**Kick-off: mobile magnetic capsule endoscopy arm**

Our clinical partners steer a swallowed camera capsule through the stomach by moving a magnet over the abdomen. They need a hand-guided arm on a cart that carries the magnet, pushes back on the doctor's hand when the software asks, and stays put when let go. It is a research device: two a year, a premium product in which function comes before cost.

**Capsule.** 11 × 26 mm, magnetic moment 0.2 A·m². Pull at least 0.15 N on it, 70 mm from the magnet's housing. The doctor must be able to point the field in any direction while the arm holds still.

**Couch.** It leaves 150 mm free above the floor. The magnet's middle must get 450 mm in from the near edge, over 300 mm along the body, with its underside anywhere from 800 to 950 mm high.

**Forces.** Resist the hand with up to 100 N, up and down and in the level plane. When stopped, hold 150 N leaning down on the grip and 60 N pushed sideways at grip or magnet. The cart is pulled up ramps with 250 N. Staff will rest a foot on its base.

**Safety.** IEC 60601-1: stable on a 10° slope and under a 150 N push at its highest point. After a stop or a power failure the arm must hold, and one person must be able to lift the magnet off the patient without tools.

**Room.** Pass a 900 mm door with the arm swung inside the cart's width; at most 1.6 m high and 130 kg. Supply 230 V, 600 W. Everything is wiped with disinfectant, and drinks get spilt on it.

**Making.** We have a general prototype workshop for metal and plastics, with the usual outside suppliers for castings, mouldings, sheet work, gears, printed parts, coatings and circuit boards.

**Design reasoning**

## What the couch and the hand demand

The cabinet's handle meets the couch 217 mm ahead of the first arm axis. The farthest point is then √(667² + 150²) = 684 mm from that axis. I give the arm 350 mm to the elbow and 16 + 315 + 112 mm beyond: 793 mm level, and still 778 mm at the lowest working height.

The leaning hand is the arm's largest load: 150 N × 0.793 m = 119 Nm at the shoulder.

## Keeping weight off the motors

| Choice | Option | At the brief's limits | Result |
|---|---|---|---|
| Field | Air-cored coil, 80 × 60 mm | 87 A/mm² for the same moment | Overheats |
| | Permanent magnet, 80 × 60 mm | 2.26 kg, no power | Chosen |
| Arm | Horizontal shoulder hinge | 119 Nm from the hand, plus the arm's weight | Loses |
| | Two upright axes, then a parallelogram lift | 150 N × 0.315 m = 47 Nm at the lift only | Chosen |
| Balance | Counterweight on a 150 mm tail | 18 Nm needs 12 kg | Loads the elbow |
| | Gas spring | 420 N × 37.9 mm = 16 Nm at level, about 18 Nm with the gas compressed | Chosen |
| Shoulder | Third drive | Resists in every direction | More mass and control |
| | Free bearing with brake | Holds, cannot push | Drawn so far, with a shortfall |

The parallelogram also keeps the magnet head upright. The spring carries the forearm to within an estimated 1 Nm, so the head does not drop when a brake opens.

## Two joints that push back, one that only holds

Elbow and lift share one module. A 0.66 Nm ring motor, a 100:1 strain-wave gear and 76% efficiency give 50 Nm. The gear's limit is 107 Nm.

- Lift: 50 / 0.315 = 159 N at the hand. Its 0.8 Nm motor brake holds 80 Nm through the gear, against 47 Nm needed.
- Elbow: with the shoulder free, its lever to the hand's line is never over 350 mm, so it resists at least 143 N toward or away from the shoulder.
- Shoulder: a 60 Nm power-off brake holds 60 / 0.793 = 76 N at full reach.

Torque is measured on a 1 mm aluminium waist between gear and housing. The crossed roller bearing passes weight and tilt straight into the housing, so the waist sees torque alone.

The lift module has its own bearing and so have the bars. An Oldham coupling between them takes up misalignment. Its acetal disc sees about 14 MPa on the slot flanks at 47 Nm. The price is about 0.25° of backlash, or 1.4 mm at the magnet.

The shoulder turns on two angular-contact bearings round a 35 mm spindle with a 20 mm bore. Hand and estimated arm weight make 200 Nm: 200,000 / 3,757 mm³ = 53 MPa.

Padded stops end the shoulder at ±100°, the elbow at ±150° and the lift at ±40°.

## Pointing the field without turning the grip

The magnet is magnetised across its axis, so ±180° of tilt and ±170° of yaw cover every direction. The grip sits on a hollow shaft that stands still; a turntable carries the magnet's fork round that shaft. A thumb stick drives two small gear motors. Parts beside the magnet are aluminium, brass, stainless steel or ceramic where they can be.

## A mast on a narrow cart

The arm hangs from a milled boom on two 35 mm posts. Hand and arm weight bend them forward with about 280 Nm. One post alone would see 280,000 / 2,330 mm³ = 120 MPa at its weakest hole, against about 205 MPa at which 304 yields, so the pair is safe.

The shoulder stands behind and to the right of the middle. Four steel ballast bars, about 5 kg each, therefore lie ahead and to the left. The base reaches forward under the couch and is 101 mm high. Outriggers spread the rear castors.

## Making two a year

No mould or casting pattern pays at this number.

| Pieces | Material | Process | What it asks of the shape |
|---|---|---|---|
| Chassis | S235 | Laser, weld, powder coat | Flat plates |
| Frame | 304 | Sawn tube, drilled, welded | One tube section |
| Shells, base covers, ledges, grip | PA12 | Laser sintering, paint | Sections that fit the printer |
| Panels, lids | 5052 | Laser, powder coat | Flat, except one bent lip on the top |
| Boom, link, column, bars, wrist | 6061 | Milling, anodising | Open pockets with corner radii |
| Module housings, turntable | 6061 | Turning, then drilling | Seats bored together |
| Torque flange | 7075 | Turning | Waist cut while the bar is solid |
| Yaw gear and pinion | Brass, 303 | Turning, hobbing | Plain spur teeth |
| Coupling disc | Acetal | Milling | One slot in each face |

Motors, strain-wave gears, bearings, brakes, encoders, gas spring, magnet, castors and power supplies are bought.

The cabinet's shells and panels have 5 mm holes for M4 screws, which takes up 0.5 mm of the welded frame's error each way. The first frame must be measured before the covers are made, and their holes moved if it is further out.

## Leads through turning joints

Two 5 mm cables climb inside the right mast post, enter the boom and fall through the spindle. They go on through the link and the elbow module's 12 mm tube. One serves the elbow drive and ends at the lift drive; the other follows the forearm to the wrist. Running near both upright axes, they twist there rather than bend.

## Putting it together and reaching it again

1. Weld the chassis, add ballast and castors, and bolt on the frame.
2. Fit transformer, loaded tray and covers.
3. Bolt on the boom, then slide up the link with its bearings.
4. Add elbow module, column, far bars, lift module, spring, wrist and near bars.
5. Finish with turntable, magnet head and grip.

The electrics face forward on their tray, so an outrigger cover and a side panel come off to reach them; the rear panel bares their fixing screws. Each driver board lies under a casing held by three screws.

## Against the brief

| Target | Verdict |
|---|---|
| 0.15 N on the capsule | Met by calculation with a pole facing the capsule: 41 mT and 1.04 T/m give 0.21 N. **Missed** with the field level, which halves it to 0.10 N. Question to the buyer: is 59 mm from the housing enough there, where 0.104 N × (119 / 108)⁴ = 0.15 N? A stronger magnet would burden arm and base |
| Any field direction | Met |
| Reach over the couch | Met: 778 mm against 684 |
| Underside 800 to 950 mm | Met: 692 to 1,097 mm |
| Base under the couch | Met: 101 mm against 150 |
| Resist 100 N | Met up and down (159 N) and toward the shoulder (143 N). **Missed** in the swing round the shoulder, which has no motor. It needs a drive for 100 N × 0.793 m = 79 Nm; its weight and its share of the 600 W are to be worked out |
| Hold 150 N down | Met: 47 Nm against 80 |
| Hold 60 N sideways | Met by the arm: 76 N at full reach. **Missed** at the magnet's rim, where 60 N × 49 mm = 2.9 Nm turns the head, as yaw and tilt have no brake. A steel brake would sit too near the magnet, so each needs a self-locking worm gear of brass and stainless steel, tested at this torque, and the gas spring must be matched to the head's new weight |
| 250 N on the handle | To be tested: about 16 MPa in the nylon bar, but the shells' bonded seam behind it also carries the pull |
| Foot on the base | To be tested; ribs pass it to the base plate |
| 10° slope | Estimated to tip at 21°; to be tested |
| 150 N push | Estimated at about 150 N with the arm stretched out. No real margin, and ballast cannot give one: 130 − 126 = 4 kg are left, which in the middle of the base would add only 4 × 9.81 × 0.226 / 1.43 = 6 N, and the shoulder drive and worm gears need them. The wheels must stand further out instead. How far, within the 900 mm door, is to be worked out; then this is to be tested first |
| Hold and lift off after a stop | Holding is met: brakes close without power, and a held button frees them from the battery. Lifting off isn't shown yet: the hand must turn the lift's 100:1 gear and sealed motor backwards, and that force is to be worked out, then measured. After 5 minutes without mains the system switch must first be turned off and on again |
| 900 mm door | Met with the arm straight ahead: 670 mm rolling straight, 829 mm with both castors turned outward |
| 1.6 m high | Met: 1,430 mm with the lift raised |
| 130 kg | Estimated at 126 kg as drawn, without the cables. That leaves 4 kg for them, the shoulder drive, the worm gears, the splash covers and the wider stance; to be weighed with all of these added |
| 230 V, 600 W | Met in steady use, still without the shoulder drive: the 48 V fuses are rated for 379 W in all; with 100 W of logic that leaves 121 W for losses |
| Wiping and spills | To be tested. The top sheds liquid. **Missed** on the arm: the wrist board lies bare, the notches in the drive casings expose the driver boards, and boom and link have windows through their walls. The boards need varnish, except in their sockets and over the reflex sensor, and all these places need splash covers; the model has neither |
| Cost | Not costed |

One more weak spot: beyond 75° of elbow, some folded poses can touch the rails, mast or link. A fixed stop at 75° would prevent that but also keep the arm from folding, so the computer watches the angles and brakes the arm. It starts 8° before contact, and the shoulder takes an estimated 7° to stop from 1 m/s. The worm gears' weight will lengthen that, so the 8° must be worked out afresh and tried on the arm.

## What comes next

The model that follows has no shoulder drive, worm gears in the head, wider stance, varnish or splash covers yet. These, the buyer's answer on the level field and every test named above, the push first, hold up its release.

design.py (build123d, millimetres) builds the pieces and their assembly, and ends with product, the parts list, where each made piece names the folder of its shop programs. Its other words: bodies: what moves as one, the first standing still; joins: how the copies of a body hold; joints: a tree, each at 0 in the pose drawn; stops: copies that meet at the end of a range; loops: pins that close a linkage; couples: gears, screws, belts and cables; cables: drawn only; order: each copy with the way it comes from, and how far; show: about six seconds of the product at work; yearly: how many are made in a year; spec: the ratings, loads, sizes and flows of such a product; drives: what moves each axis; tools: tool points with their payload; unit: two parts of one bought reducer or screw. Part 1 of 5:

FILE: design.py
"""Hand-guided magnet arm on a cart, for capsule gastroscopy: shoulder, driven elbow, driven parallelogram, two-axis magnet head."""

import math
from functools import cache

from build123d import *


# ---------------------------------------------------------------- axes
SHOULDER_AT = (107, 175)
LINK_LENGTH, BAR_LENGTH, BAR_SPACING = 350, 315, 76
PIVOT_OUT, PIVOT_DROP = 16, 73  # upper pivot, from the elbow's output face
WRIST_OUT, WRIST_DROP, HEAD_DROP = 112, 48, 155.5
SHOULDER_POSE, ELBOW_POSE, LIFT_POSE = 65, -122, 29  # from straight ahead, stretched, level
SHOULDER_SWING, ELBOW_SWING, LIFT_SWING, YAW_SWING, TILT_SWING = 100, 150, 40, 170, 180

# ---------------------------------------------------------------- cabinet
HALF_WIDTH, DEPTH, CORNER, SHELL, PANEL = 210, 425, 50, 3, 2
GAP, COVER_HOLE = .5, 5  # covers float on their M4 screws, which takes up the welded frame's error
SILL_Z, DECK_Z, SEAM_Z, TOP_Z, HOOD_Z = 30, 157, 434, 725, 786
HOOD_HALF, HOOD_DEPTH, HOOD_CORNER, HOOD_EDGE, TOP_EDGE = 192, 104, 60, 40, 12
SHELL_DEPTH, RIB_DEPTH, TONGUE = 128, 10, (118, 171)
NOSE_Y, NOSE_Z, NOSE_RISE, NOSE_SEAM = -325, 93, 8, -10
LEG_X, LEG_BOW = 150, 55
NOSE_RIBS = (0, 100)  # they pass a foot's weight to the base plate
SKIRT_Y = (197, 281)  # its rear edge, at sill and deck
SKIRT_SCREWS = [(-29, 49), (154, 49)]
PANEL_ROWS = [211 + 157 * row for row in range(4)]
WINDOW_AT, WINDOW, BOX_SCREW, BOX_DEPTH = (268, 285.5), (116, 73), (281, 223), 40
INLET_AT, INLET, INLET_SCREWS = (238, 285.5), (28, 48), 40  # IEC 60320 C14 with switch and fuse
SOCKET_AT, EARTH_AT = (280, 285.5), (309, 285.5)
HANDLE_Z, HANDLE_HEIGHT, HANDLE_SCREW = 718, 20, 79
HANDLE_RIB = (20, 14)  # depth and height, inside the shell
HANDLE = [(-90, 0), (-76, -42, 26), (76, -42, 26), (90, 0), (68, 0), (60, -27, 14), (-60, -27, 14), (-68, 0)]
TRIM_Y, TRIM_Z, TRIM_SCREW_Z = (112, 408), 758, 742
STOP_BUTTON_AT, SYSTEM_SWITCH_AT = (-90, 200), (-30, 200)
# The top sheds what is spilt on it: its lip laps over the rear panel, the ledges overhang the side panels with a drip groove, and a bead seals each fixed joint
LIP_Y, LIP_Z, LIP_BEND, LIP_LAP = DEPTH + 3, TOP_Z - 16, 2, 10
LEDGE, LEDGE_OVER, DRIP_GROOVE, BEAD = 4, 4, (1.5, 1), (5, 1.5)  # groove and bead: width and height
POST_NOTCH, COLLAR_RIM = 4, 10  # the top panel clears the middle post's welds, and a collar closes the notch
SIDE_STUD, REAR_STUD, TOP_STUD, BOX_STUD = (300, 380), (0, 420), (-100, 408), (268, 336)  # flush under the paint
VENT, VENT_PITCH, VENT_ROWS = (90, 5), 14, (250, 590)
OUTRIGGER_Y, OUTRIGGER_WIDTH, OUTRIGGER_REACH, OUTRIGGER_Z, SWEEP_Z = 381.5, 87, 125, 210, 300
OUTRIGGER_SCREWS = [(30, -22), (30, 22)]

# ---------------------------------------------------------------- chassis
PLATE, FLOOR_Z, LEG_Z = 12, 34, 86
COVER_ROOM, AXLE_SPACER = 1.5, (22, 6)  # between base cover and cheeks; the wheel runs against the spacer, clear of the cover
CHEEK_X = HALF_WIDTH - SHELL - COVER_ROOM - PLATE
DECK_HALF, DECK_Y, DECK_TOP, DECK_WINDOW = 204, (40, 421), DECK_Z + PLATE, (10, 150, 70, 260)
KICK_Y = (186, 266)
BALLAST, BALLAST_PLATES, BALLAST_BOLTS = (85, 390, 20), 2, (-160, 40)
BALLAST_AT = [(-148, -85), (-51.5, -25)]  # between the nose's ribs: ahead and to the left, as the shoulder stands behind and to the right
AXLE_AT, WHEEL_D, WHEEL_WIDTH, WHEEL_X, HUB_D = (-296, 50), 100, 28, 212, 68
CASTOR_X, CASTOR_D, CASTOR_TRAIL, CASTOR_POSES = 292, 125, 45, {1: 123, -1: 180}
TRANSFORMER_AT = (-75, 160)
EARTH_STUDS = {"inlet": (105, 275), "pin": (105, 297), "bar": (105, 319)}  # each earth wire has a screw of its own in the deck

# ---------------------------------------------------------------- frame
TUBE, TUBE_WALL, TUBE_CORNER = 35, 2, 3
POST_X, FRONT_Y, REAR_Y, MID_X = 180.5, 123.5, 375.5, 32.5
FOOT, FOOT_Y, FOOT_BOLTS = (47, 8), (80, 410), (92, 210, 335)
POST_Z = DECK_TOP + FOOT[1]
RIGHT_RAIL_Z, LEFT_RAIL_Z, RUNG_Z, CROSS_Z = 925.5, 958.5, 1076.5, TOP_Z - PANEL - TUBE / 2
SLOPE, INNER_X, OUTER_X = 17, POST_X - TUBE / 2, POST_X + TUBE / 2
MAST_Z, HEAD_PLATE = 1306, 10
BOOM_Z = MAST_Z + HEAD_PLATE
MAST_PORTS, PORT_D = (290, 1262), 20  # cable ways
CHANNEL, CHANNEL_WALL, CHANNEL_END = 30, 4, 25
CHANNEL_YS = (FRONT_Y + (TUBE + CHANNEL) / 2, REAR_Y + (TUBE + CHANNEL) / 2)
DOUBLER, DOUBLER_Z = 4, 950
MAST_SCREWS_Z, RAIL_SCREW_Y = (848, 1004), 259  # spare fixing points in the frame's right side
TOP_SCREW_X, AERIAL_X, AERIAL_PORT, AERIAL_GLAND = 125, 137, (110, 330), 12
TRAY, TRAY_Z, TRAY_SCREW_Z = 3, (335, 680), (350, 665)
EARTH_BAR, EARTH_BAR_AT, EARTH_BAR_SCREWS = (80, 10, 8), (45, 345), [(-34, 0), (34, 0)]  # on the back of the tray
RIVET_NUT = (6, 8, .4)  # hole, length as set, countersunk head
# width, height, depth, x, z of the units on the tray
UNITS = {"Drive supply": (127, 215, 41, -88, 462), "Logic supply": (129, 97, 90, -88, 625), "Computer": (150, 105, 60, 72, 618), "Safety relay": (45, 99, 114, 25, 495),
         "Receiver": (80, 60, 25, 95, 525), "Fuse block": (70, 40, 50, 100, 445), "Brake resistor": (120, 40, 20, 75, 390), "Brake controller": (35, 99, 114, 155, 505),
         "Inrush limiter": (35, 70, 58, 155, 405), "Mains limiter": (35, 70, 58, -5, 390)}

# ---------------------------------------------------------------- boom, shoulder and upper link
BOX_HEIGHT, BOX_WALL, LID, POCKET_R, WINDOW_R = 72, 7, 2, 12, 3.5
BOOM_HALF, BOOM_Y, BOOM_CHAMFER, BOOM_FLOOR, BOOM_WEB = 65, (-67, 225), 15, 10, (31, 49)
BOOM_POCKET_Y = 68  # its front wall
BOOM_BOLTS = [(x, y) for x in (-40, 40) for y in (150, 200)]
BOOM_DOWELS, BOOM_PORT, GLAND = [(0, 140), (0, 208)], (0, 180), 25
BOOM_DOWEL, DOWEL_SLOT = 6, (7.5, 6.05)  # of each pair, one stands in a reamed hole of the boom and the other in a slot that points at it
BOOM_WINDOWS = [[(-2, 14), (72, 14), (35, 66)], [(41, 62), (119, 62), (80, 10)], [(88, 14), (162, 14), (125, 66)], [(131, 62), (209, 62), (170, 10)]]
BOOM_LID_SCREWS = [(side * (BOOM_HALF - BOX_WALL / 2), y) for side in (-1, 1) for y in (-30, 125, 214)]
SPINDLE_PILOT, SPINDLE_FLANGE, SPINDLE_PCD = 40, 8, 51
SWING_BEARING, SWING_GAP, SHIM = (35, 62, 14), 5, .5  # the shim is chosen to give the brake its air gap
SWING_BRAKE_D, SWING_BRAKE_PCD = 110, 100  # 60 Nm, the largest that the boom takes: 76 N at full reach, 150 N with the arm folded
ARMATURE, ARMATURE_PCD, ARMATURE_SPRING, AIR_GAP = (70, 109, 7), 90, .6, .4  # bore, outside, thickness
BRAKE_FACE = ARMATURE_SPRING + AIR_GAP + ARMATURE[2] - SWING_GAP
SWING_SCALE_Z, SWING_SCALE_SCREW = -19, 3  # under the link
LINK_Z = BOOM_Z - SWING_GAP - BOX_HEIGHT
LINK_HALF, LINK_END, LINK_FLOORS, LINK_STEP, LINK_POCKET = 63, 441, (4, 12), (318, 36), (57, 276)
LINK_WINDOWS = [[(22, 62), (131, 62), (75, 13)], [(84, 13), (196, 13), (137, 62)], [(148, 62), (254, 62), (207, 14)], [(216, 13), (255, 13), (255, 54)],
                [(274, 15), (305, 15), (305, 60), (274, 60)]]
LINK_LID_SCREWS = [(x, side * (LINK_HALF - BOX_WALL / 2)) for side in (-1, 1) for x in (137, 264)]
LINK_PORT, LINK_PORT_D, LINK_CLIP, LID_PORT, READ_HEAD_SCREWS = (90, 0), 25, 190, (280, 0), [(-42, -8), (-42, 8)]
LAMP_AT = (263, -22)
COVER_WALL, COVER_CORNER, COVER_HEIGHT, COVER_SCREW = 3.5, 25, 76, (385, 24)

# ---------------------------------------------------------------- joint module, z from its output face
MODULE_D, MOUNT_D, MOUNT_Z, MOUNT_PCD = 84, 100, (11, 19), 92
OUTPUT_PCD, OUTPUT_PILOT, PILOT_HEIGHT, HUB_PCD, CUP_PCD, RACE_PCD, SPLINE_PCD, HOUSING_PCD = 68, 60, 1, 36, 30, 66, 62, 77
RACE_Z, SPLINE_Z, JOINT_Z, STATOR_Z, END_Z, NECK_Z, BRAKE_Z, BASE_Z, BOARD_Z, CASING_Z = (12, 24), (46, 56), 61, (73, 86), 93, 99, (108, 119), (124, 134), 140, (126, 162)
ROTOR_BEARINGS_Z, TAIL_BEARING_Z, ENCODERS_Z = (61, 93), 156, (125, 132.5)
ROTOR_FLAT, ROTOR_FLATS_Z, ROTOR_POSE = 9.3, ((46, 55), (110, 131)), 330  # the flats drive wave generator, brake disc and motor encoder
ENCODER_SCREWS_Z, CIRCLIP_GROOVE = (128.5, 135.5), (14.3, 1.1)  # DIN 471 15
BRAKE_PCD, BASE_PCD, BOARD_PCD, CASING_SCREW_Z, LEAD_R, GEAR_RATIO = 39, 52, 58, 130.5, 31.5, 100
BOARD, BOARD_D, BOARD_BORE, BOARD_NOTCH = 1.6, 68, 16.4, (11, 87)  # the notch's diameter and angle
HUB_SCREWS, CUP_SCREWS, SPLINE_SCREWS = (8, HUB_PCD), (8, CUP_PCD, 22.5), (12, SPLINE_PCD, 15)  # class 12.9: each ring grips more than the gear's peak torque
O_RING, O_GROOVE = (68.5, 1.5), (34.35, 57.9, 59.9)  # radius and both walls: 23% squeeze
SPLINE_GAP = .7  # the motor housing stands clear of the circular spline, so that no torque bypasses the gauges
WAVE_GAP = .6  # for the wave washer behind the rear rotor bearing, whose outer ring floats
# The torque flange holds the circular spline, which touches nothing else. The arm's weight and tilt pass from the roller bearing straight into the housing,
# so the flange's waist carries torque alone: 23 MPa and 0.83 mV/V at the peak.
SENSOR_Z, WAIST_Z, WAIST_R, FOIL, SPLINE_BOSS = 30, (35, 41), (27, 28), .3, 2
GAUGE_LEAD, GAUGE_LEAD_R, GAUGE_NOTCH = (165, 38.5), 32.5, 6  # angle and height at which it leaves the waist; where it passes drive base and board
CASING_NOTCH, CASING_NOTCH_R, CASING_NOTCH_Z = 17, 25, 141  # the motor plug stands in one notch, from radius 26.5 to its latch at 34
BRAKE_LEAD, BRAKE_SLOT, SCALE_Z = (81, 113), 5, BOARD_Z - 1.5  # angle and height; the slot that it slides down; the face of both encoder scales
# Output and motor scale have 32 pole pairs of 1.28 and 2 mm poles; each chip stands midway between that track and the nonius track, 3.6 and 4 mm further in.
SCALE_RADII = [32 * pole / math.pi - tracks / 2 for pole, tracks in ((1.28, 3.6), (2, 4))]
DRIVER_SOCKETS = {"in": (20, 120), "out": (20, 240), "motor": (29, 0), "brake": (23, 83), "gauge": (27, 158)}  # radius, angle
# turned outlines: radius, z, and a chamfer where there is one
OUTPUT_FLANGE = [(7.48, 3, .4), (30, 3), (30, 0, .4), (38, 0, .5), (38, 8, .5), (23, 8), (23, 12), (9.99, 12), (9.99, 14, .4), (7.48, 14, .4)]
TORQUE_FLANGE = [(WAIST_R[0], SENSOR_Z, .3), (34.99, SENSOR_Z, .4), (34.99, WAIST_Z[0]), (WAIST_R[1], WAIST_Z[0]), (WAIST_R[1], WAIST_Z[1]), (34.99, WAIST_Z[1]), (34.99, SPLINE_Z[0], .4),
                 (WAIST_R[0], SPLINE_Z[0], .3)]
CABLE_TUBE = [(6, 3, .3), (7.495, 3, .4), (7.495, 162, .4), (6, 162, .3)]
GEAR_HOUSING = [(39, 11, .5), (50, 11, .5), (50, 19, .5), (41.98, 19), (41.98, JOINT_Z, .5), (35.5, JOINT_Z, .8), (35.5, WAIST_Z[0]), (35, WAIST_Z[0] - 1), (35, SENSOR_Z),
                (27, SENSOR_Z, .5), (27, 24, .5), (39, 24)]
MOTOR_HOUSING = [(16.5, SPLINE_Z[1] + SPLINE_GAP, .4), (35.48, SPLINE_Z[1] + SPLINE_GAP, .4), (35.48, O_GROOVE[1]), (O_GROOVE[0], O_GROOVE[1]), (O_GROOVE[0], O_GROOVE[2]), (35.48, O_GROOVE[2]),
                 (35.48, JOINT_Z), (41.9, JOINT_Z, .5), (41.9, 93, .5), (34.5, 93, .5), (34.5, 73), (32.75, 73), (32.75, 68), (18.495, 68, .4), (18.495, 61), (16.5, 61)]
BRAKE_HOUSING = [(18.505, 91.5, .4), (34.48, 91.5, .4), (34.48, 93), (41.9, 93, .5), (41.9, 99, .5), (29, 99), (29, 124, .5), (23, 124, .4), (23, 108), (16.5, 108, .4), (16.5, 100 + WAVE_GAP), (18.505, 100 + WAVE_GAP)]
ROTOR_SHAFT = [(8, 46, .3), (9.985, 46, .5), (9.985, 55), (12.505, 55, .6), (12.505, 68), (14, 68), (14, 69), (16.5, 69), (16.5, 73), (14.98, 73), (14.98, 87, .5), (14, 87), (14, 93),
               (12.505, 93), (12.505, 101, .5), (11.5, 101), (11.5, 110), (9.985, 110), (9.985, 131, .5), (8, 131, .3)]
DRIVE_BASE = [(21, 122.5, .3), (22.98, 122.5, .4), (22.98, 124), (38, 124, .4), (38, 126), (34.98, 126), (34.98, 134, .5), (21, 134, .4)]
DRIVE_CASING = [(35, 126, .4), (38, 126), (38, 162, 1.5), (10, 162, .4), (10, 161), (11.995, 161), (11.995, 156, .3), (35, 156)]
SPINDLE = [(10, -96, 1), (14.985, -96, .5), (14.985, -86), (17.495, -86, 1), (17.495, -78), (16.3, -78), (16.3, -75), (17.495, -75), (17.495, SHIM - SWING_GAP), (19.98, SHIM - SWING_GAP, .5),
           (19.98, BOOM_WEB[1]), (31, BOOM_WEB[1], .5), (31, BOOM_WEB[1] + SPINDLE_FLANGE, .5), (10, BOOM_WEB[1] + SPINDLE_FLANGE, 1)]

# ---------------------------------------------------------------- column and forearm: x forward, y up, z across
BLOCK_HALF, BAR, BOSS, BOSS_D, PIN_D, PIVOT_BEARING = 22, 8, 1, 17, 12, (12, 28, 8)
PIN_SEATS = {1: 4, -1: 4.2}  # a pin bottoms in the far bar only, so that the near bar's screw clamps both inner rings and their spacer
BAR_IN = BLOCK_HALF + BOSS
BAR_OUT = BAR_IN + BAR
# The bars have their own bearings and so has the lift module: an Oldham coupling between them passes torque only
COUPLING_D, COUPLING_DISC, COUPLING_HUB, TONGUE_SIZE, TONGUE_PLAY = 78, 11, 5, (74, 14, 4), (.08, .3)  # the play across and along the axis
MODULE_IN = BAR_OUT + COUPLING_DISC + COUPLING_HUB
BRACKET_IN, COLUMN_PLATE = MODULE_IN + MOUNT_Z[1], 12
BARREL_RELIEF = (15, -88, -58, 11)  # floor, ends and half width of a groove that clears the gas spring at the lowest lift
COLUMN = [(22, 61), (22, -102, 4), (-42, -102, 4), (-42, -62, 40), (-30, -7, 80), (-14, 61)]
COLUMN_SCREWS = [(x, y) for x in (9, 29) for y in (-13, 13)]
BRACKET_SCREWS, BRACKET_DOWELS, COLUMN_DOWELS, DOWEL = (-26, 0, 26), (-13, 13), [(19, -17), (19, 17)], 4
COLUMN_CLIP, BAR_CLIP = -74, 100
UPPER_BAR = [(-17, 17, 16.5), (14, 17, 25), (70, -9, 60), (BAR_LENGTH - 55, -9, 40), (BAR_LENGTH - 15, 17, 25), (BAR_LENGTH + 17, 17, 16.5), (BAR_LENGTH + 17, -12, 14),
             (BAR_LENGTH - 58, -37, 60), (58, -37, 60), (-17, -13, 14)]
LOWER_BAR = [(-19, 18, 18), (25, 18, 40), (65, 9, 60), (BAR_LENGTH - 60, 9, 60), (BAR_LENGTH - 20, 16, 40), (BAR_LENGTH + 16, 16, 15), (BAR_LENGTH + 16, -14, 14), (BAR_LENGTH - 55, -21, 100),
             (-19, -21, 19.5)]
ROW_HOLES, ROW_D, ROW_START, ROW_PITCH, ROW_Y, DRIVE_DISC_D = 13, 5.5, 90, 12.5, -9, 80
ROW = [(ROW_START + k * ROW_PITCH, ROW_Y) for k in range(ROW_HOLES)]
ROOT_HOLE = (22, 0)
ANCHOR_Y, ANCHOR_EYE, EYE_FACE = -23, (198, -49.5), 4.5
ANCHOR_SCREWS = [(ANCHOR_EYE[0] + x, ANCHOR_Y) for x in (-25, 0)]
SPRING_ROOT, SPRING_BARREL, SPRING_ROD, SPRING_LENGTHS = (0, -BAR_SPACING / 2), (19, 132), (8, 108), (168, 228)  # the lift uses 175 to 223
PIN_HALF = BLOCK_HALF + PIN_SEATS[1]
PIVOT_PIN = [(0, -PIN_HALF), (5.995, -PIN_HALF, .4), (5.995, PIN_HALF, .4), (0, PIN_HALF)]

# ---------------------------------------------------------------- end stops
# Each is a wedge that is screwed and dowelled on, with a polyurethane pad on either flank, square to the travel.
SWING_BUFFER, BUFFER = (60, 20, 20), (20, 16, 8)  # length, width, thickness
# half the wedge's angle, how far its flanks stand back from that, and the radius and height of the pads' middles
SWING_STOP = (180 - SHOULDER_SWING, LINK_HALF + SWING_BUFFER[2], 55, -11)  # the link's top chord meets it: 3.6 MPa from 150 N at full reach
STOP_BEAM, BEAM_SCREWS, BEAM_DOWELS = (72, 122, 22), [(-45, 110), (45, 110)], [(-20, 110), (20, 110)]  # half width, rear edge, height; under the boom
ELBOW_DOG, ELBOW_DOG_ANGLE = (52, 71, 7, 18), -42  # radii, half width and height; on the column plate
ELBOW_STOP = (180 - ELBOW_SWING, ELBOW_DOG[2] + BUFFER[2], 62, -9)  # 5.7 MPa at the drive's peak torque
ELBOW_WEDGE, ELBOW_WEDGE_SCREWS, ELBOW_WEDGE_DOWELS = (52, 72, 17), [(62, -11), (62, 11)], [(56.5, 0), (67, 0)]  # radii and height; under the link
LIFT_DOG, LIFT_DOG_Z, EAR_FILLET = (42, 59, 10), (32, 53), 3.2  # radii and thickness; one on each ear of the coupling hub
LIFT_STOP = (25, BUFFER[2], 50.5, sum(LIFT_DOG_Z) / 2)  # 6.6 MPa at the drive's peak torque
LIFT_WEDGE, LIFT_WEDGE_Z = (41, PIVOT_DROP - COLUMN_PLATE), (32, 57)  # under the column plate
LIFT_WEDGE_SCREWS, LIFT_WEDGE_DOWELS, LIFT_WEDGE_NOTCH = [(8, 51), (-8, 41)], [(8, 41), (-8, 51)], (-1.5, 7.5, 36)  # the notch passes a screw of the elbow's output

# ---------------------------------------------------------------- wrist: z from the underside of its hub
HUB_HEIGHT, SUN_PCD, SUN_SEAT = 16, 34, (26, 1.2)
# The yaw shaft stands still in the wrist block and carries the grip; the turntable turns on it
YAW_BEARING, YAW_BEARINGS_Z, TABLE_BOSS, SHAFT_SCREW = (17, 26, 5), (-50, -14.5), 31, (8, 7.5)  # the set screw's height, and its flat
WRIST_BLOCK = [(-22, 22, 21.5), (22, 22, 21.5), (22, -10, 7), (52, -14, 10), (57, -26, 7), (78, -26, 7), (87, HUB_HEIGHT - WRIST_DROP, 7), (WRIST_OUT + BLOCK_HALF, HUB_HEIGHT - WRIST_DROP),
               (WRIST_OUT + BLOCK_HALF, -WRIST_DROP), (54, -WRIST_DROP, 10), (20, -64, 10), (20, -96, 19.5), (-22, -96, 19.5), (-22, -68, 10), (-38, -54, 10), (-38, -22, 10), (-22, -8, 10)]
BUTTON_AT, BUTTON_SEAT, WRIST_CLIP = (32, -33), (22, 24), (64, -41)
BUTTON_WELL, BUTTON_Z = (26, 7), (-19, 9)  # the release button sits in a well of its bezel that takes a gloved thumb, its cap 3 below the rim
GEAR_MODULE, SUN_TEETH, PINION_TEETH, BACKLASH, SUN_WIDTH = 0.8, 55, 20, 0.08, 5.5
YAW_PIN, YAW_PIN_ANGLE = (3, 8), 60  # one pin in the turntable meets one in the sun gear: they spare the cables
YAW_PIN_R = YAW_PIN[0] / 2 / math.sin(math.radians(180 - YAW_SWING) / 2)
MOTOR_X, MOTOR_D, MOTOR_PCD, MOTOR_FACE_Z = GEAR_MODULE * (SUN_TEETH + PINION_TEETH) / 2, 22, 17, -13.5
TABLE_D, TABLE_Z, WRIST_BOARD_BORE = 112, (-19.5, -9.5), 49
WRIST_BOARD_SCREWS, STEM_SLOT = [(-24, -41), (-24, 41), (48, 0)], (32, 13, 6)  # height, length, width
WRIST_SOCKETS = {"supply": 20, "yaw": 143, "stick": -143, "tilt": -22}  # angles
FORK_IN, FORK, FORK_WIDTH, FORK_EYE, FORK_SCREW_X, TILT_BEARING = 38, 8, 44, 72, 13, (12, 24, 6)
FORK_HEIGHT = HEAD_DROP + TABLE_Z[0]
SMALL_DOWEL, FORK_DOWEL_X = (3, 12), 6  # they put both cups and both fork plates on one axis
TILT_MOTOR_AT, TILT_HEAD, TILT_BOSS, TILT_SCREWS, SHAFT_FLAT = (MOTOR_X, 70), 24, 8, [(-8, 8), (8, -8)], .5
TILT_SLIDE, TILT_RECESS = (3, 1), 2.5  # the motor slides down to take the belt and up to tension it
GUARD_RADII, GUARD_HEIGHT, GUARD_WALL, GUARD_SCREWS = (20.5, 13.5), 13, 2, [(0, -26), (0, 56)]  # belt guard
PULLEYS, BELT_Z = (14.5, 29.8), (48, 54)  # HTD 3M, 16 and 32 teeth
MAGNET, HEAD_D, HEAD_HALF, HEAD_EDGE, HEAD_PCD, HEAD_SEAT, STUB_END = (80, 60), 98, 36, 12, 89, 22, 52
MAGNET_CUP = [(0, 30.15), (40.05, 30.15), (40.05, 0, .5), (HEAD_D / 2, 0, .4), (HEAD_D / 2, HEAD_HALF, -HEAD_EDGE), (7.75, HEAD_HALF), (7.75, FORK_IN), (5.995, FORK_IN), (5.995, STUB_END, .4), (0, STUB_END)]
HUB_CAP = [(6, 46.5, .3), (16, 46.5, .4), (16, 56.5, -3), (0, 56.5), (0, STUB_END), (6, STUB_END)]
YAW_SHAFT = [(5, -57, .5), (8.495, -57, .6), (8.495, -51), (7.7, -51), (7.7, -49), (8.495, -49), (8.495, TABLE_Z[1]), (9.8, TABLE_Z[1]), (9.8, -8.5), (11, -8.5, .3), (11, SUN_SEAT[1], .3),
             (8.49, SUN_SEAT[1]), (8.49, 15), (7.7, 15), (7.7, 17), (8.49, 17), (8.49, 23, .6), (7.5, 23), (7.5, 92, .5), (4, 92, .5), (4, 22.4), (5, 22)]
YAW_NUT = [(8.5, -56.5), (15, -56.5, .5), (15, -50.6, .5), (9.8, -50.6), (9.8, -50), (8.5, -50)]
STEM_NUT = [(8.5, 16), (13, 16), (13, 16.6), (23, 16.6), (23, 19.5), (11, 23.5), (8.5, 23.5)]
SUN_BLANK = [(11.5, -SUN_WIDTH, .4), (22.8, -SUN_WIDTH), (22.8, 0), (12.98, 0), (12.98, 1, .3), (11.5, 1)]
PINION_Z, PINION_SCREW = (-5, -.5), (120, -7.3)  # the set screw's angle and height
PINION_BLANK = [(2.005, -10.5, .2), (5.5, -10.5, .3), (5.5, PINION_Z[0]), (8.8, PINION_Z[0]), (8.8, PINION_Z[1]), (2.005, PINION_Z[1], .2)]
TURNTABLE = [(11.5, YAW_BEARINGS_Z[0] + YAW_BEARING[2]), (12.995, YAW_BEARINGS_Z[0] + YAW_BEARING[2]), (12.995, YAW_BEARINGS_Z[0], .4), (TABLE_BOSS / 2, YAW_BEARINGS_Z[0], .5),
             (TABLE_BOSS / 2, TABLE_Z[0]), (TABLE_D / 2, TABLE_Z[0], 2), (TABLE_D / 2, TABLE_Z[1], .5), (12.995, TABLE_Z[1], .4), (12.995, YAW_BEARINGS_Z[1]), (11.5, YAW_BEARINGS_Z[1])]
BEZEL = [(8.1, -4, .3), (11.03, -4, .4), (11.03, 0), (18, 0), (18, 12, -4), (BUTTON_WELL[0] / 2, 12, .5), (BUTTON_WELL[0] / 2, BUTTON_WELL[1]), (8.1, BUTTON_WELL[1], .3)]
# grip sections: x, bottom, top, half width
GRIP = [(-52, 107, 111, 2), (-48, 102, 117, 7.5), (-40, 97, 122, 12), (-28, 90, 126, 16), (-14, 80, 128, 19), (0, 74, 127, 20), (14, 77, 124, 19.5), (28, 82, 118, 17), (40, 86, 110, 12.5),
        (51, 89, 101, 6.5), (57, 92, 96, 2)]
GRIP_WALL, GRIP_NECK, GRIP_SCREWS, GRIP_STEM_Z, GRIP_SEAT = 2.5, (23, 68, 92), [(37, 100), (-34, 112)], 73, 10.2
GRIP_BUTTON, GRIP_STICK, BUTTON_D, STICK_D = (-8, 109), (17, 103), 16, 12  # enabling switch and thumb stick, on the far side

# Spacers between the inner rings of each pair of bearings, faced to the measured distance of the housing's shoulders, so that no clamping force passes the balls.
# The belly keeps each in line until its shaft is in. Bore, ends, belly, length
SPACERS = {"Swing spacer": (35.2, 43, 55.4, BOX_HEIGHT - 2 * SWING_BEARING[2]), "Pivot spacer": (12.1, 17, 23.4, 2 * (BLOCK_HALF - PIVOT_BEARING[2])),
           "Yaw spacer": (17.1, 19.8, 22.6, YAW_BEARINGS_Z[1] - YAW_BEARINGS_Z[0] - YAW_BEARING[2])}

# metric coarse threads: pitch, clearance hole, counterbore
METRIC = {2: (.4, 2.4, 4.4), 2.5: (.45, 2.9, 5), 3: (.5, 3.4, 6), 4: (.7, 4.5, 8), 5: (.8, 5.5, 10), 6: (1, 6.6, 11), 8: (1.25, 9, 15), 10: (1.5, 11, 18), 12: (1.75, 13.5, 20)}
SIDES = (1, -1)
SEAT, BOND = .01, .03  # a bearing's housing is so much under size (M7), or so much over if the ring is bonded
DOWEL_FIT = .02  # a dowel's hole is so much under size at its fast end, and over at its loose end
EDGE_BREAK = .3  # at the mouths of holes that a hand meets
CLIP_TAB, CLIP_RISE = 7.5, 3.6  # P-clips: from the cable to the screw and to the face
BEND = 3.3  # least radius of a cable, in diameters


# ================================================================ features
def ring_of(count, pcd, start=0):
    return [(pcd / 2 * math.cos(a := math.radians(start + 360 * k / count)), pcd / 2 * math.sin(a)) for k in range(count)]


def outline(points):
    """A face through the points. A third number rounds that corner."""
    with BuildSketch() as sketch:
        Polygon(*[p[:2] for p in points], align=None)
        for p in points:
            if len(p) > 2 and p[2]:
                fillet(sketch.vertices().sort_by_distance((p[0], p[1], 0))[0], p[2])
    return sketch.sketch


def box(x0, x1, y0, y1, radius=0):
    return outline([(x0, y0, radius), (x1, y0, radius), (x1, y1, radius), (x0, y1, radius)])


def disc(d, x=0, y=0):
    return Face(Wire.make_circle(d / 2, Plane((x, y, 0))))


def pad(sketch, start, end, plane=Plane.XY, mode=Mode.ADD):
    extrude(plane.offset(start) * sketch, end - start, dir=plane.z_dir, mode=mode)


def cut(sketch, start, end, plane=Plane.XY):
    pad(sketch, start, end, plane, Mode.SUBTRACT)


def section(profile):
    """The half section of a round piece. A third number chamfers that corner, or rounds it if negative."""
    with BuildSketch(Plane.XZ) as sketch:
        Polygon(*[p[:2] for p in profile], align=None)
        for r, z, *size in profile:
            if size:
                corner = sketch.vertices().sort_by_distance((r, z, 0))[0]
                chamfer(corner, size[0]) if size[0] > 0 else fillet(corner, -size[0])
    return sketch.sketch


def spin(profile, mode=Mode.ADD):
    revolve(section(profile), Axis.Z, mode=mode)


def sleeve(bore, outside, start, end):
    spin([(bore / 2, start), (outside / 2, start), (outside / 2, end), (bore / 2, end)])


def plain(d, depth, lead=0):
    return [(d / 2 + lead, 0), (d / 2, lead), (d / 2, depth), (0, depth)] if lead else [(d / 2, 0), (d / 2, depth), (0, depth)]


def blind(d, depth):
    return [(d / 2, 0), (d / 2, depth), (0, depth + .3 * d)]


def tapped(m, depth):
    core, drilled = m - METRIC[m][0], depth + 2 * METRIC[m][0]
    return [(m / 2, 0), (m / 2, depth), (core / 2, depth), (core / 2, drilled), (0, drilled + .3 * core)]


def clear(m, depth):
    return plain(METRIC[m][1], depth)


def bored(m, depth, sink):
    return [(METRIC[m][2] / 2, 0), (METRIC[m][2] / 2, sink), (METRIC[m][1] / 2, sink), *clear(m, depth)[1:]]


def sunk(m, depth):
    return [(1.12 * m, 0), (METRIC[m][1] / 2, 1.12 * m - METRIC[m][1] / 2), *clear(m, depth)[1:]]


def holes(shape, spots, level, way=-1, plane=Plane.XY):
    """Holes of one shape (radius, depth) that enter at a level of the plane and run along way."""
    tool = Solid.revolve(Face(Wire.make_polygon([(0, 0, 0), *[(r, 0, way * depth) for r, depth in shape]])), 360, Axis.Z)
    add([plane.location * Pos(x, y, level) * tool for x, y in spots], mode=Mode.SUBTRACT)


ACROSS = Plane.YZ  # sketch y and z; levels are x
FRONT = Plane.XZ  # sketch x and z; levels are -y
UPRIGHT = Plane((0, 0, 0), (1, 0, 0), (0, 1, 0))  # sketch x and -z; levels are y
CENTRE = [(0, 0)]


def radial(angle):
    return Plane((0, 0, 0), Vector(0, 1, 0).rotate(Axis.Z, angle), Vector(1, 0, 0).rotate(Axis.Z, angle))


def teeth(count):
    """Involute teeth, 20 degrees, with one tooth on +x."""
    pitch = GEAR_MODULE * count / 2
    base, tip, root = pitch * math.cos(math.radians(20)), pitch + GEAR_MODULE, pitch - 1.25 * GEAR_MODULE
    involute = lambda r: math.tan(a := math.acos(min(base / r, 1))) - a
    half = lambda r: (math.pi * GEAR_MODULE / 2 - BACKLASH) / (2 * pitch) + involute(pitch) - involute(r)
    at = lambda r, a: (r * math.cos(a), r * math.sin(a), 0)
    edges = []
    for k in range(count):
        a, b = 2 * math.pi * k / count, 2 * math.pi * (k + 1) / count
        up, down = ([at(r, a + side * half(r)) for r in (root, pitch, tip)] for side in (-1, 1))
        edges += [Edge.make_three_point_arc(*up), Edge.make_line(up[2], down[2]), Edge.make_three_point_arc(*down[::-1]), Edge.make_line(down[0], at(root, b - half(root)))]
    return Face(Wire(edges))


# ================================================================ chassis
def bow(side_x, front, back):
    """A plan with two legs in front and a bow between them."""
    return [(-side_x, back), (-side_x, front), (-LEG_X, front, 60), (0, front + 1.4 * LEG_BOW, 150), (LEG_X, front, 60), (side_x, front), (side_x, back)]


BALLAST_SPOTS = [(x, y + bolt) for x, y in BALLAST_AT for bolt in BALLAST_BOLTS]


def make_base_plate():
    with BuildPart() as part:
        pad(outline(bow(CHEEK_X, AXLE_AT[0] + 10, KICK_Y[0])), FLOOR_Z, FLOOR_Z + PLATE)
        holes(plain(10, PLATE, EDGE_BREAK), BALLAST_SPOTS, FLOOR_Z, 1)
    return part.part


def make_cheek():
    front, riser = NOSE_Y + 12, DECK_Y[0] + 25
    with BuildPart() as part:
        pad(outline([(front, FLOOR_Z, 6), (KICK_Y[0] + 8, FLOOR_Z), (KICK_Y[1] + 10, DECK_Z), (riser, DECK_Z), (riser, LEG_Z, 15), (front, LEG_Z, 10)]), 0, PLATE, ACROSS)
        holes(plain(12, PLATE), [AXLE_AT], PLATE, plane=ACROSS)
        holes(plain(4, PLATE), SKIRT_SCREWS, PLATE, plane=ACROSS)
    return part.part


KICK_RISE = DECK_Z - FLOOR_Z - PLATE
KICK_ANGLE = math.degrees(math.atan2(KICK_RISE, KICK_Y[1] - KICK_Y[0] + 8))


def make_kick_plate():
    with BuildPart() as part:
        pad(box(-CHEEK_X, CHEEK_X, 0, round((KICK_RISE - 2.5) / math.sin(math.radians(KICK_ANGLE)))), 0, 3)
    return part.part


FOOT_SPOTS = [(side * POST_X, y) for side in SIDES for y in FOOT_BOLTS]


def make_deck():
    reach, wing = HALF_WIDTH + OUTRIGGER_REACH - 6, OUTRIGGER_Y - OUTRIGGER_WIDTH / 2 + 4
    half = [(DECK_HALF, DECK_Y[0], 25), (DECK_HALF, wing, 3), (reach, wing, 8), (reach, DECK_Y[1], 8)]
    with BuildPart() as part:
        pad(outline(half + [(-x, y, r) for x, y, r in half[::-1]]), DECK_Z, DECK_TOP)
        cut(box(*DECK_WINDOW, 15), DECK_Z, DECK_TOP)
        holes(plain(8, PLATE), FOOT_SPOTS + [TRANSFORMER_AT], DECK_TOP)
        holes(plain(6, PLATE), EARTH_STUDS.values(), DECK_TOP)
        holes(plain(12, PLATE), [(side * CASTOR_X, OUTRIGGER_Y) for side in SIDES], DECK_TOP)
        holes(plain(4, PLATE), [(side * (HALF_WIDTH + x), OUTRIGGER_Y + y) for side in SIDES for x, y in OUTRIGGER_SCREWS], DECK_TOP)
    return part.part


def make_ballast():
    with BuildPart() as part:
        pad(box(-BALLAST[0] / 2, BALLAST[0] / 2, -BALLAST[1] / 2, BALLAST[1] / 2, 10), 0, BALLAST[2])
        holes(sunk(10, BALLAST[2]), [(0, y) for y in BALLAST_BOLTS], BALLAST[2])
    return part.part


def make_wheel_hub():
    with BuildPart() as part:
        spin([(8.05, -.4), (14, -.4), (14, 2), (HUB_D / 2, 2), (HUB_D / 2, WHEEL_WIDTH - 1), (28, WHEEL_WIDTH - 1), (22, WHEEL_WIDTH - 3), (13, WHEEL_WIDTH - 1), (13, 18.3), (8.05, 18.3)])
    return part.part


def make_wheel_tyre():
    with BuildPart() as part:
        spin([(HUB_D / 2, 0), (WHEEL_D / 2, 0, -10), (WHEEL_D / 2, WHEEL_WIDTH, -10), (HUB_D / 2, WHEEL_WIDTH)])
    return part.part


def make_castor_stem():
    with BuildPart() as part:
        spin([(0, 110), (8, 110), (8, 150), (25, 150), (25, DECK_Z, 1), (6, DECK_Z), (6, DECK_TOP, 1), (0, DECK_TOP)])
    return part.part


def make_castor_fork():
    axle = (CASTOR_TRAIL, CASTOR_D / 2)
    with BuildPart() as part:
        pad(outline([(-16, 140), (-16, 70, 40), (20, 22, 30), (95, 22, 30), (104, 100, 40), (30, 140)]), -16, 16, FRONT)
        spin([(0, 100), (17, 100), (17, 127), (23, 132), (23, 149.8), (0, 149.8)])
        pad(box(70, 122, -14, 14, 6), 24, 31)  # brake pedal
        holes(plain(16.1, 40), CENTRE, 149.8)
        cut(disc(14.1, *axle), -16, 16, FRONT)
    return part.part


def make_castor_wheels():
    half = [(7, 16.3), (16, 16.3), (16, 20), (CASTOR_D / 2, 20, -5), (CASTOR_D / 2, 38, -5), (42, 38), (42, 35), (0, 35)]
    with BuildPart() as part:
        spin([(r, -z, *rest) for r, z, *rest in half[::-1]] + half)
    return part.part


def make_castor_cap():
    with BuildPart() as part:
        spin([(0, 35), (42, 35), (42, 38), (30, 41), (0, 41)])
    return part.part


# ================================================================ frame
def square_tube(start, end, plane=Plane.XY, mitres=((0, 0), (0, 0))):
    """Stock tube along the plane's normal; each end is cut at a mitre and a bevel."""
    half = TUBE / 2
    pad(box(-half, half, -half, half, TUBE_CORNER), start - TUBE, end + TUBE, plane)
    cut(box(TUBE_WALL - half, half - TUBE_WALL, TUBE_WALL - half, half - TUBE_WALL, TUBE_CORNER - TUBE_WALL), start - TUBE, end + TUBE, plane)
    for at, (mitre, bevel), keep in zip((start, end), mitres, (Keep.TOP, Keep.BOTTOM)):
        normal = plane.z_dir - plane.x_dir * math.tan(math.radians(mitre)) - plane.y_dir * math.tan(math.radians(bevel))
        split(bisect_by=Plane(plane.origin + plane.z_dir * at, z_dir=normal), keep=keep)


LENGTHWISE = Plane((0, 0, 0), (0, 0, 1), (0, 1, 0))
SLOPE_RAIL = (MID_X - TUBE / 2 + INNER_X) / math.cos(math.radians(SLOPE))
# axis, start, end, and the mitre and bevel of each end
TUBES = {"front_right_post": ("Z", POST_Z, RIGHT_RAIL_Z, ((0, 0), (0, -45))), "front_left_post": ("Z", POST_Z, LEFT_RAIL_Z, ((0, 0), (0, -45))),
         "rear_left_post": ("Z", POST_Z, LEFT_RAIL_Z, ((0, 0), (0, 45))), "mast_post": ("Z", POST_Z, MAST_Z, ((0, 0), (0, 0))),
         "middle_post": ("Z", CROSS_Z + TUBE / 2, MAST_Z, ((0, 0), (0, 0))), "right_rail": ("Y", FRONT_Y, REAR_Y - TUBE / 2, ((-45, 0), (0, 0))),
         "left_rail": ("Y", FRONT_Y, REAR_Y, ((-45, 0), (45, 0))), "cross_rail": ("X", -INNER_X, INNER_X, ((0, 0), (0, 0))),
         "rung": ("X", MID_X + TUBE / 2, INNER_X, ((0, 0), (0, 0))), "slope_rail": ("X", 0, SLOPE_RAIL, ((0, SLOPE), (0, SLOPE)))}


def frame_tube(name, side=0, rear=False):
    axis, start, end, mitres = TUBES[name]
    nut = plain(RIVET_NUT[0], TUBE_WALL, RIVET_NUT[2])
    with BuildPart() as part:
        square_tube(start, end, {"X": ACROSS, "Y": LENGTHWISE, "Z": Plane.XY}[axis], mitres)
        if side:
            holes(nut, [(0, TRIM_SCREW_Z)], side * TUBE / 2, -side, ACROSS)
        if rear:
            holes(nut, [(0, z) for z in TRAY_SCREW_Z], TUBE / 2, plane=FRONT)
        if name == "mast_post":
            holes(plain(PORT_D, TUBE_WALL), [(0, z) for z in MAST_PORTS], -TUBE / 2, 1, ACROSS)
            holes(nut, [(0, z) for z in MAST_SCREWS_Z], TUBE / 2, plane=ACROSS)
        if name == "right_rail":
            holes(nut, [(RAIL_SCREW_Y, 0)], TUBE / 2, plane=ACROSS)
        if name == "cross_rail":
            holes(nut, [(way * TOP_SCREW_X, 0) for way in SIDES], TUBE / 2)
        if name in ("rung", "slope_rail"):
            holes(plain(3, TUBE_WALL), [((start + end) / 2, 0)], -TUBE / 2, 1)  # vent for welding
        if name == "middle_post":
            holes(plain(3, TUBE_WALL), [(0, start + 40)], -TUBE / 2, 1, FRONT)  # vent for welding
    return part.part


def make_front_right_post():
    return frame_tube("front_right_post", 1)


def make_front_left_post():
    return frame_tube("front_left_post", -1)


def make_rear_left_post():
    return frame_tube("rear_left_post", -1, rear=True)


def make_mast_post():
    return frame_tube("mast_post", 1, rear=True)


def make_middle_post():
    return frame_tube("middle_post")


def make_right_rail():
    return frame_tube("right_rail")


def make_left_rail():
    return frame_tube("left_rail")


def make_cross_rail():
    return frame_tube("cross_rail")


def make_rung():
    return frame_tube("rung")


def make_slope_rail():
    return frame_tube("slope_rail")


ROWS_MIDDLE = sum(PANEL_ROWS) / len(PANEL_ROWS)
CHANNEL_HALF = PANEL_ROWS[-1] - ROWS_MIDDLE + CHANNEL_END


def make_channel():
    rows, half = [z - ROWS_MIDDLE for z in PANEL_ROWS], CHANNEL / 2
    with BuildPart() as part:
        pad(box(-half, half, 0, CHANNEL), -CHANNEL_HALF, CHANNEL_HALF)
        cut(box(CHANNEL_WALL - half, half - CHANNEL_WALL, CHANNEL_WALL, CHANNEL), -CHANNEL_HALF, CHANNEL_HALF)
        holes(plain(4, CHANNEL_WALL), [(0, z) for z in rows], 0, plane=FRONT)
        holes(plain(4, CHANNEL_WALL), [(CHANNEL * 2 / 3, z) for z in rows], half, plane=ACROSS)
    return part.part


def make_rivet_nut():
    hole, length, head = RIVET_NUT
    with BuildPart() as part:
        spin([(2.3, 0), (hole / 2 + head, 0), (hole / 2, -head), (hole / 2, -length), (2, -length), (2, -TUBE_WALL), (2.3, -TUBE_WALL)])
    return part.part


def make_foot_bar():
    with BuildPart() as part:
        pad(box(-FOOT[0] / 2, FOOT[0] / 2, *FOOT_Y, 5), DECK_TOP, POST_Z)
        holes(clear(8, FOOT[1]), [(0, y) for y in FOOT_BOLTS], POST_Z)
    return part.part


def make_head_plate():
    with BuildPart() as part:
        pad(box(MID_X - TUBE / 2 - 5 - SHOULDER_AT[0], OUTER_X + 5 - SHOULDER_AT[0], 125, BOOM_Y[1], 6), -HEAD_PLATE, 0)
        holes(plain(8, HEAD_PLATE), BOOM_BOLTS, 0)
        holes(plain(BOOM_DOWEL - DOWEL_FIT, HEAD_PLATE), BOOM_DOWELS, 0)
        holes(plain(GLAND + 11, HEAD_PLATE), [BOOM_PORT], 0)
    return part.part


def make_mast_doubler():
    with BuildPart() as part:
        pad(box(-12, 14, DOUBLER_Z, 1230, 3), 0, DOUBLER, FRONT)
    return part.part


def make_taper_doubler():
    with BuildPart() as part:
        pad(outline([(-10, DOUBLER_Z, 3), (14, DOUBLER_Z, 3), (9, 1166, 3), (0, 1166, 3)]), 0, DOUBLER, FRONT)
    return part.part


# ================================================================ covers
def cabinet_plan(inset, half=HALF_WIDTH, corner=CORNER, back=DEPTH):
    return outline([(inset - half, back), (inset - half, inset, corner - inset), (half - inset, inset, corner - inset), (half - inset, back)])


@cache
def base_body(inset):
    """The low nose and the skirt under the cabinet, less inset all round; open below, behind and toward the cabinet."""
    plan = bow(HALF_WIDTH - inset, NOSE_Y + inset, CORNER + 20)
    plan[1], plan[5] = (*plan[1], 14 - inset), (*plan[5], 14 - inset)
    top = Plane((0, NOSE_Y, NOSE_Z - inset), z_dir=(0, NOSE_RISE / NOSE_Y, 1))
    with BuildPart() as nose:
        pad(outline(plan), SILL_Z, DECK_Z)
        split(bisect_by=top, keep=Keep.BOTTOM)
        if inset < RIB_DEPTH:
            fillet([e for e in nose.faces().sort_by(Axis.Z)[-1].edges() if e.center().Y < CORNER], 5 - inset)
    with BuildPart() as part:
        pad(cabinet_plan(inset), SILL_Z, DECK_Z)
        split(bisect_by=Plane((0, SKIRT_Y[0], SILL_Z), z_dir=(0, DECK_Z - SILL_Z, SKIRT_Y[0] - SKIRT_Y[1])), keep=Keep.BOTTOM)
        add(nose.part)
    return part.part

def base_cover(side, y0, y1):
    """Split along the middle and behind the nose to fit the printer"""
    with BuildPart() as rib:
        add(base_body(0))
        add(base_body(RIB_DEPTH), mode=Mode.SUBTRACT)
        pad(box(0, SHELL, y0, y1), SILL_Z, DECK_Z, mode=Mode.INTERSECT)
    with BuildPart() as part:
        add(base_body(0))
        add(base_body(SHELL), mode=Mode.SUBTRACT)
        pad(box(0, HALF_WIDTH + 1, y0, y1), SILL_Z, DECK_Z, mode=Mode.INTERSECT)
        add(rib.part)
        for x in NOSE_RIBS if y1 <= NOSE_SEAM else ():
            with BuildPart():
                add(base_body(0))
                pad(box(x, x + SHELL, y0, y1), FLOOR_Z + PLATE + GAP, DECK_Z, mode=Mode.INTERSECT)
        for y, z in SKIRT_SCREWS:
            if y0 < y < y1:  # a pad that rides up on the cheek as the wall flexes
                extrude(ACROSS.offset(HALF_WIDTH - SHELL) * disc(20, y, z), -COVER_ROOM, taper=60)
        holes(plain(COVER_HOLE, SHELL + COVER_ROOM), SKIRT_SCREWS, HALF_WIDTH, plane=ACROSS)
        holes(plain(AXLE_SPACER[0] + 2, SHELL), [AXLE_AT], HALF_WIDTH, plane=ACROSS)
        if side < 0:
            mirror(about=Plane.YZ, mode=Mode.REPLACE)
    return part.part


def make_right_nose():
    return base_cover(1, NOSE_Y - 1, NOSE_SEAM)


def make_left_nose():
    return base_cover(-1, NOSE_Y - 1, NOSE_SEAM)


def make_right_skirt():
    return base_cover(1, NOSE_SEAM, DEPTH)


def make_left_skirt():
    return base_cover(-1, NOSE_SEAM, DEPTH)


@cache
def front_body(inset):
    """The front of the cabinet with its hood, less inset all round."""
    with BuildPart() as hood:
        pad(cabinet_plan(inset, HOOD_HALF, HOOD_CORNER, HOOD_DEPTH - inset), TOP_Z - 40, HOOD_Z - inset)
        fillet([e for e in hood.faces().sort_by(Axis.Z)[-1].edges() if e.center().Y < HOOD_DEPTH - inset - 1], HOOD_EDGE - inset)
    with BuildPart() as part:
        pad(cabinet_plan(inset, back=SHELL_DEPTH), DECK_Z, TOP_Z - inset)
        fillet([e for e in part.faces().sort_by(Axis.Z)[-1].edges() if e.center().Y < SHELL_DEPTH - 1], TOP_EDGE - inset)
        add(hood.part)
    return part.part


def shell_section(side, z0, z1):
    seat = HALF_WIDTH - PANEL
    with BuildPart() as ribs:
        add(front_body(0))
        add(front_body(RIB_DEPTH), mode=Mode.SUBTRACT)
        pad(box(0, HALF_WIDTH + 1, -1, HOOD_DEPTH - 15), z0, z1, mode=Mode.INTERSECT)
        cut(box(SHELL, HALF_WIDTH + 1, -1, DEPTH), z0 - 1, SEAM_Z - SHELL)
        cut(box(SHELL, HALF_WIDTH + 1, -1, DEPTH), SEAM_Z + SHELL, z1 + 1)
    with BuildPart() as part:
        add(front_body(0))
        add(front_body(SHELL), mode=Mode.SUBTRACT)
        pad(box(0, HALF_WIDTH + 1, -1, DEPTH), z0, z1, mode=Mode.INTERSECT)
        add(ribs.part)
        if z1 > HANDLE_Z:
            with BuildPart():
                add(front_body(0))
                pad(box(0, HALF_WIDTH, -1, HANDLE_RIB[0]), HANDLE_Z - HANDLE_RIB[1] / 2, HANDLE_Z + HANDLE_RIB[1] / 2, mode=Mode.INTERSECT)
        cut(box(-1, OUTER_X + 1, HOOD_DEPTH, DEPTH), TOP_Z - 10, TOP_Z + 1)
        pad(box(seat - SHELL, seat, *TONGUE), max(z0, ROWS_MIDDLE - CHANNEL_HALF), min(z1, ROWS_MIDDLE + CHANNEL_HALF))
        holes(plain(COVER_HOLE, SHELL), [(CHANNEL_YS[0], z) for z in PANEL_ROWS], seat, plane=ACROSS)
        holes(plain(5.3, HANDLE_RIB[0]), [(HANDLE_SCREW, HANDLE_Z)], 0, plane=FRONT)
        if side < 0:
            mirror(about=Plane.YZ, mode=Mode.REPLACE)
    return part.part


def make_lower_right_shell():
    return shell_section(1, DECK_Z + GAP, SEAM_Z)


def make_lower_left_shell():
    return shell_section(-1, DECK_Z + GAP, SEAM_Z)


def make_upper_right_shell():
    return shell_section(1, SEAM_Z, HOOD_Z + 1)


def make_upper_left_shell():
    return shell_section(-1, SEAM_Z, HOOD_Z + 1)


def make_handle():
    with BuildPart() as part:
        pad(outline(HANDLE), -HANDLE_HEIGHT / 2, HANDLE_HEIGHT / 2)
        fillet([e for e in part.edges() if abs(e.center().Z) > 1 and e.center().Y < -1], 5)
        holes(blind(3.8, 14), [(side * HANDLE_SCREW, 0) for side in SIDES], 0, 1, FRONT)
    return part.part


def make_outrigger_cover():
    def sweep_line(inset):
        reach, top = OUTRIGGER_REACH - inset, OUTRIGGER_Z - inset
        return outline([(0, DECK_Z), (reach, DECK_Z), (reach, top, 5 - inset), (12 - inset, top + 4, 68 + inset), (3.5 - inset, SWEEP_Z - 4 * inset), (0, SWEEP_Z - 4 * inset)])

    half = OUTRIGGER_WIDTH / 2
    with BuildPart() as part:
        pad(sweep_line(0), -half, half, FRONT)
        cut(sweep_line(SHELL), SHELL - half, half - SHELL, FRONT)
        with BuildPart() as bosses:
            for x, y in OUTRIGGER_SCREWS:
                pad(disc(10, x, y), DECK_TOP, SWEEP_Z)
            pad(sweep_line(1), -half, half, FRONT, Mode.INTERSECT)
        holes(blind(2.7, 12), OUTRIGGER_SCREWS, DECK_TOP, 1)
    return part.part


def side_panel(window):
    wing, top = OUTRIGGER_Y - OUTRIGGER_WIDTH / 2, TOP_Z - LEDGE - GAP
    with BuildPart() as part:
        pad(outline([(SHELL_DEPTH + GAP, DECK_Z + GAP), (wing, DECK_Z + GAP), (wing, DECK_TOP + 1, 1), (DEPTH, DECK_TOP + 1), (DEPTH, top, 2), (SHELL_DEPTH + GAP, top)]), 0, PANEL, ACROSS)
        holes(plain(COVER_HOLE, PANEL), [(y, z) for y in CHANNEL_YS for z in PANEL_ROWS], PANEL, plane=ACROSS)
        holes(plain(4, PANEL), [SIDE_STUD], PANEL, plane=ACROSS)
        if window:
            cut(window_shape(0), 0, PANEL, ACROSS)
            holes(plain(4, PANEL), [BOX_SCREW, BOX_STUD], PANEL, plane=ACROSS)
    return part.part


def window_shape(grow):
    (y, z), (wide, high) = WINDOW_AT, WINDOW
    return box(y - wide / 2 - grow, y + wide / 2 + grow, z - high / 2 - grow, z + high / 2 + grow, 4 + grow)


def make_right_panel():
    return side_panel(True)


def make_left_panel():
    return side_panel(False)


REAR_SCREWS = [(side * (HALF_WIDTH - PANEL - CHANNEL * 2 / 3), z) for side in SIDES for z in PANEL_ROWS]


def make_rear_panel():
    half = HALF_WIDTH - PANEL - GAP
    with BuildPart() as part:
        pad(box(-half, half, DECK_Z, LIP_Z + LIP_LAP, 3), 0, PANEL, FRONT)
        with BuildSketch(FRONT):
            with Locations(*[(0, z) for z in VENT_ROWS]):
                with GridLocations(VENT[0] + 20, VENT_PITCH, 3, 5):
                    SlotOverall(*VENT)
        extrude(amount=PANEL, mode=Mode.SUBTRACT)
        holes(plain(COVER_HOLE, PANEL), REAR_SCREWS, PANEL, plane=FRONT)
        holes(plain(4, PANEL), [REAR_STUD], PANEL, plane=FRONT)
    return part.part


TOP_SCREWS = [(side * TOP_SCREW_X, y) for side in SIDES for y in (FRONT_Y, REAR_Y)]


def roof(front, low, high):
    """The section of the top and its lip, between two heights over their outer face."""
    bend = LIP_BEND + PANEL
    return outline([(front, TOP_Z + low), (LIP_Y + low, TOP_Z + low, bend + low), (LIP_Y + low, LIP_Z), (LIP_Y + high, LIP_Z), (LIP_Y + high, TOP_Z + high, bend + high), (front, TOP_Z + high)])


def round_post(x, y, grow=0):
    half = TUBE / 2 + grow
    return box(x - half, x + half, y - half, y + half, TUBE_CORNER)


def make_top_panel():
    with BuildPart() as part:
        pad(roof(HOOD_DEPTH + GAP, -PANEL, 0), GAP - INNER_X, INNER_X - GAP, ACROSS)
        cut(box(MID_X - TUBE / 2 - POST_NOTCH, MID_X + TUBE / 2 + POST_NOTCH, REAR_Y - TUBE / 2 - GAP, DEPTH + 10, 3), LIP_Z, TOP_Z)
        holes(plain(COVER_HOLE, PANEL), TOP_SCREWS, TOP_Z)
        holes(plain(4, PANEL), [TOP_STUD], TOP_Z)
        holes(plain(22.3, PANEL), [STOP_BUTTON_AT, SYSTEM_SWITCH_AT], TOP_Z)
        holes(plain(AERIAL_GLAND + .2, PANEL), [AERIAL_PORT], TOP_Z)
    return part.part


def make_post_collar():
    """It slides round the middle post from behind, closes the notch in the top and its lip, and is bedded in silicone."""
    half, front = TUBE / 2 + GAP, REAR_Y - TUBE / 2
    with BuildPart() as part:
        pad(roof(front - COLLAR_RIM, 0, SHELL), MID_X - half - COLLAR_RIM, MID_X + half + COLLAR_RIM, ACROSS)
        cut(box(MID_X - half, MID_X + half, front - 2 * COLLAR_RIM, REAR_Y + half, TUBE_CORNER), TOP_Z, TOP_Z + SHELL)
    return part.part


def make_post_seal():
    wide, high = BEAD
    with BuildPart() as part:
        pad(round_post(MID_X, REAR_Y, wide), TOP_Z, TOP_Z + SHELL + high)
        cut(round_post(MID_X, REAR_Y), TOP_Z, TOP_Z + SHELL + high)
        add(make_post_collar(), mode=Mode.SUBTRACT)
    return part.part


def make_top_seal():
    """One bead along the foot of the hood, round the four corner posts, between shell and ledges, and between ledges and top panel down to the lip."""
    wide, high = BEAD
    with BuildPart() as part:
        pad(box(0, INNER_X, HOOD_DEPTH, HOOD_DEPTH + wide), TOP_Z, TOP_Z + high)
        pad(roof(FRONT_Y, 0, high), INNER_X - (GAP + wide) / 2, INNER_X + (wide - GAP) / 2, ACROSS)
        for y in (FRONT_Y, REAR_Y):
            pad(box(INNER_X - wide, OUTER_X, y - TUBE / 2 - wide, y + TUBE / 2 + wide), TOP_Z, TOP_Z + high)
            cut(round_post(POST_X, y), TOP_Z, TOP_Z + high)
        cut(box(0, HOOD_HALF, 0, HOOD_DEPTH), TOP_Z, TOP_Z + high)
        pad(box(OUTER_X, OUTER_X + 1, HOOD_DEPTH, SHELL_DEPTH + GAP), TOP_Z - SHELL, TOP_Z + GAP)
        pad(box(OUTER_X, HALF_WIDTH - PANEL - GAP, SHELL_DEPTH, SHELL_DEPTH + GAP), TOP_Z - TOP_EDGE, TOP_Z)
        mirror(about=Plane.YZ)
    return part.part
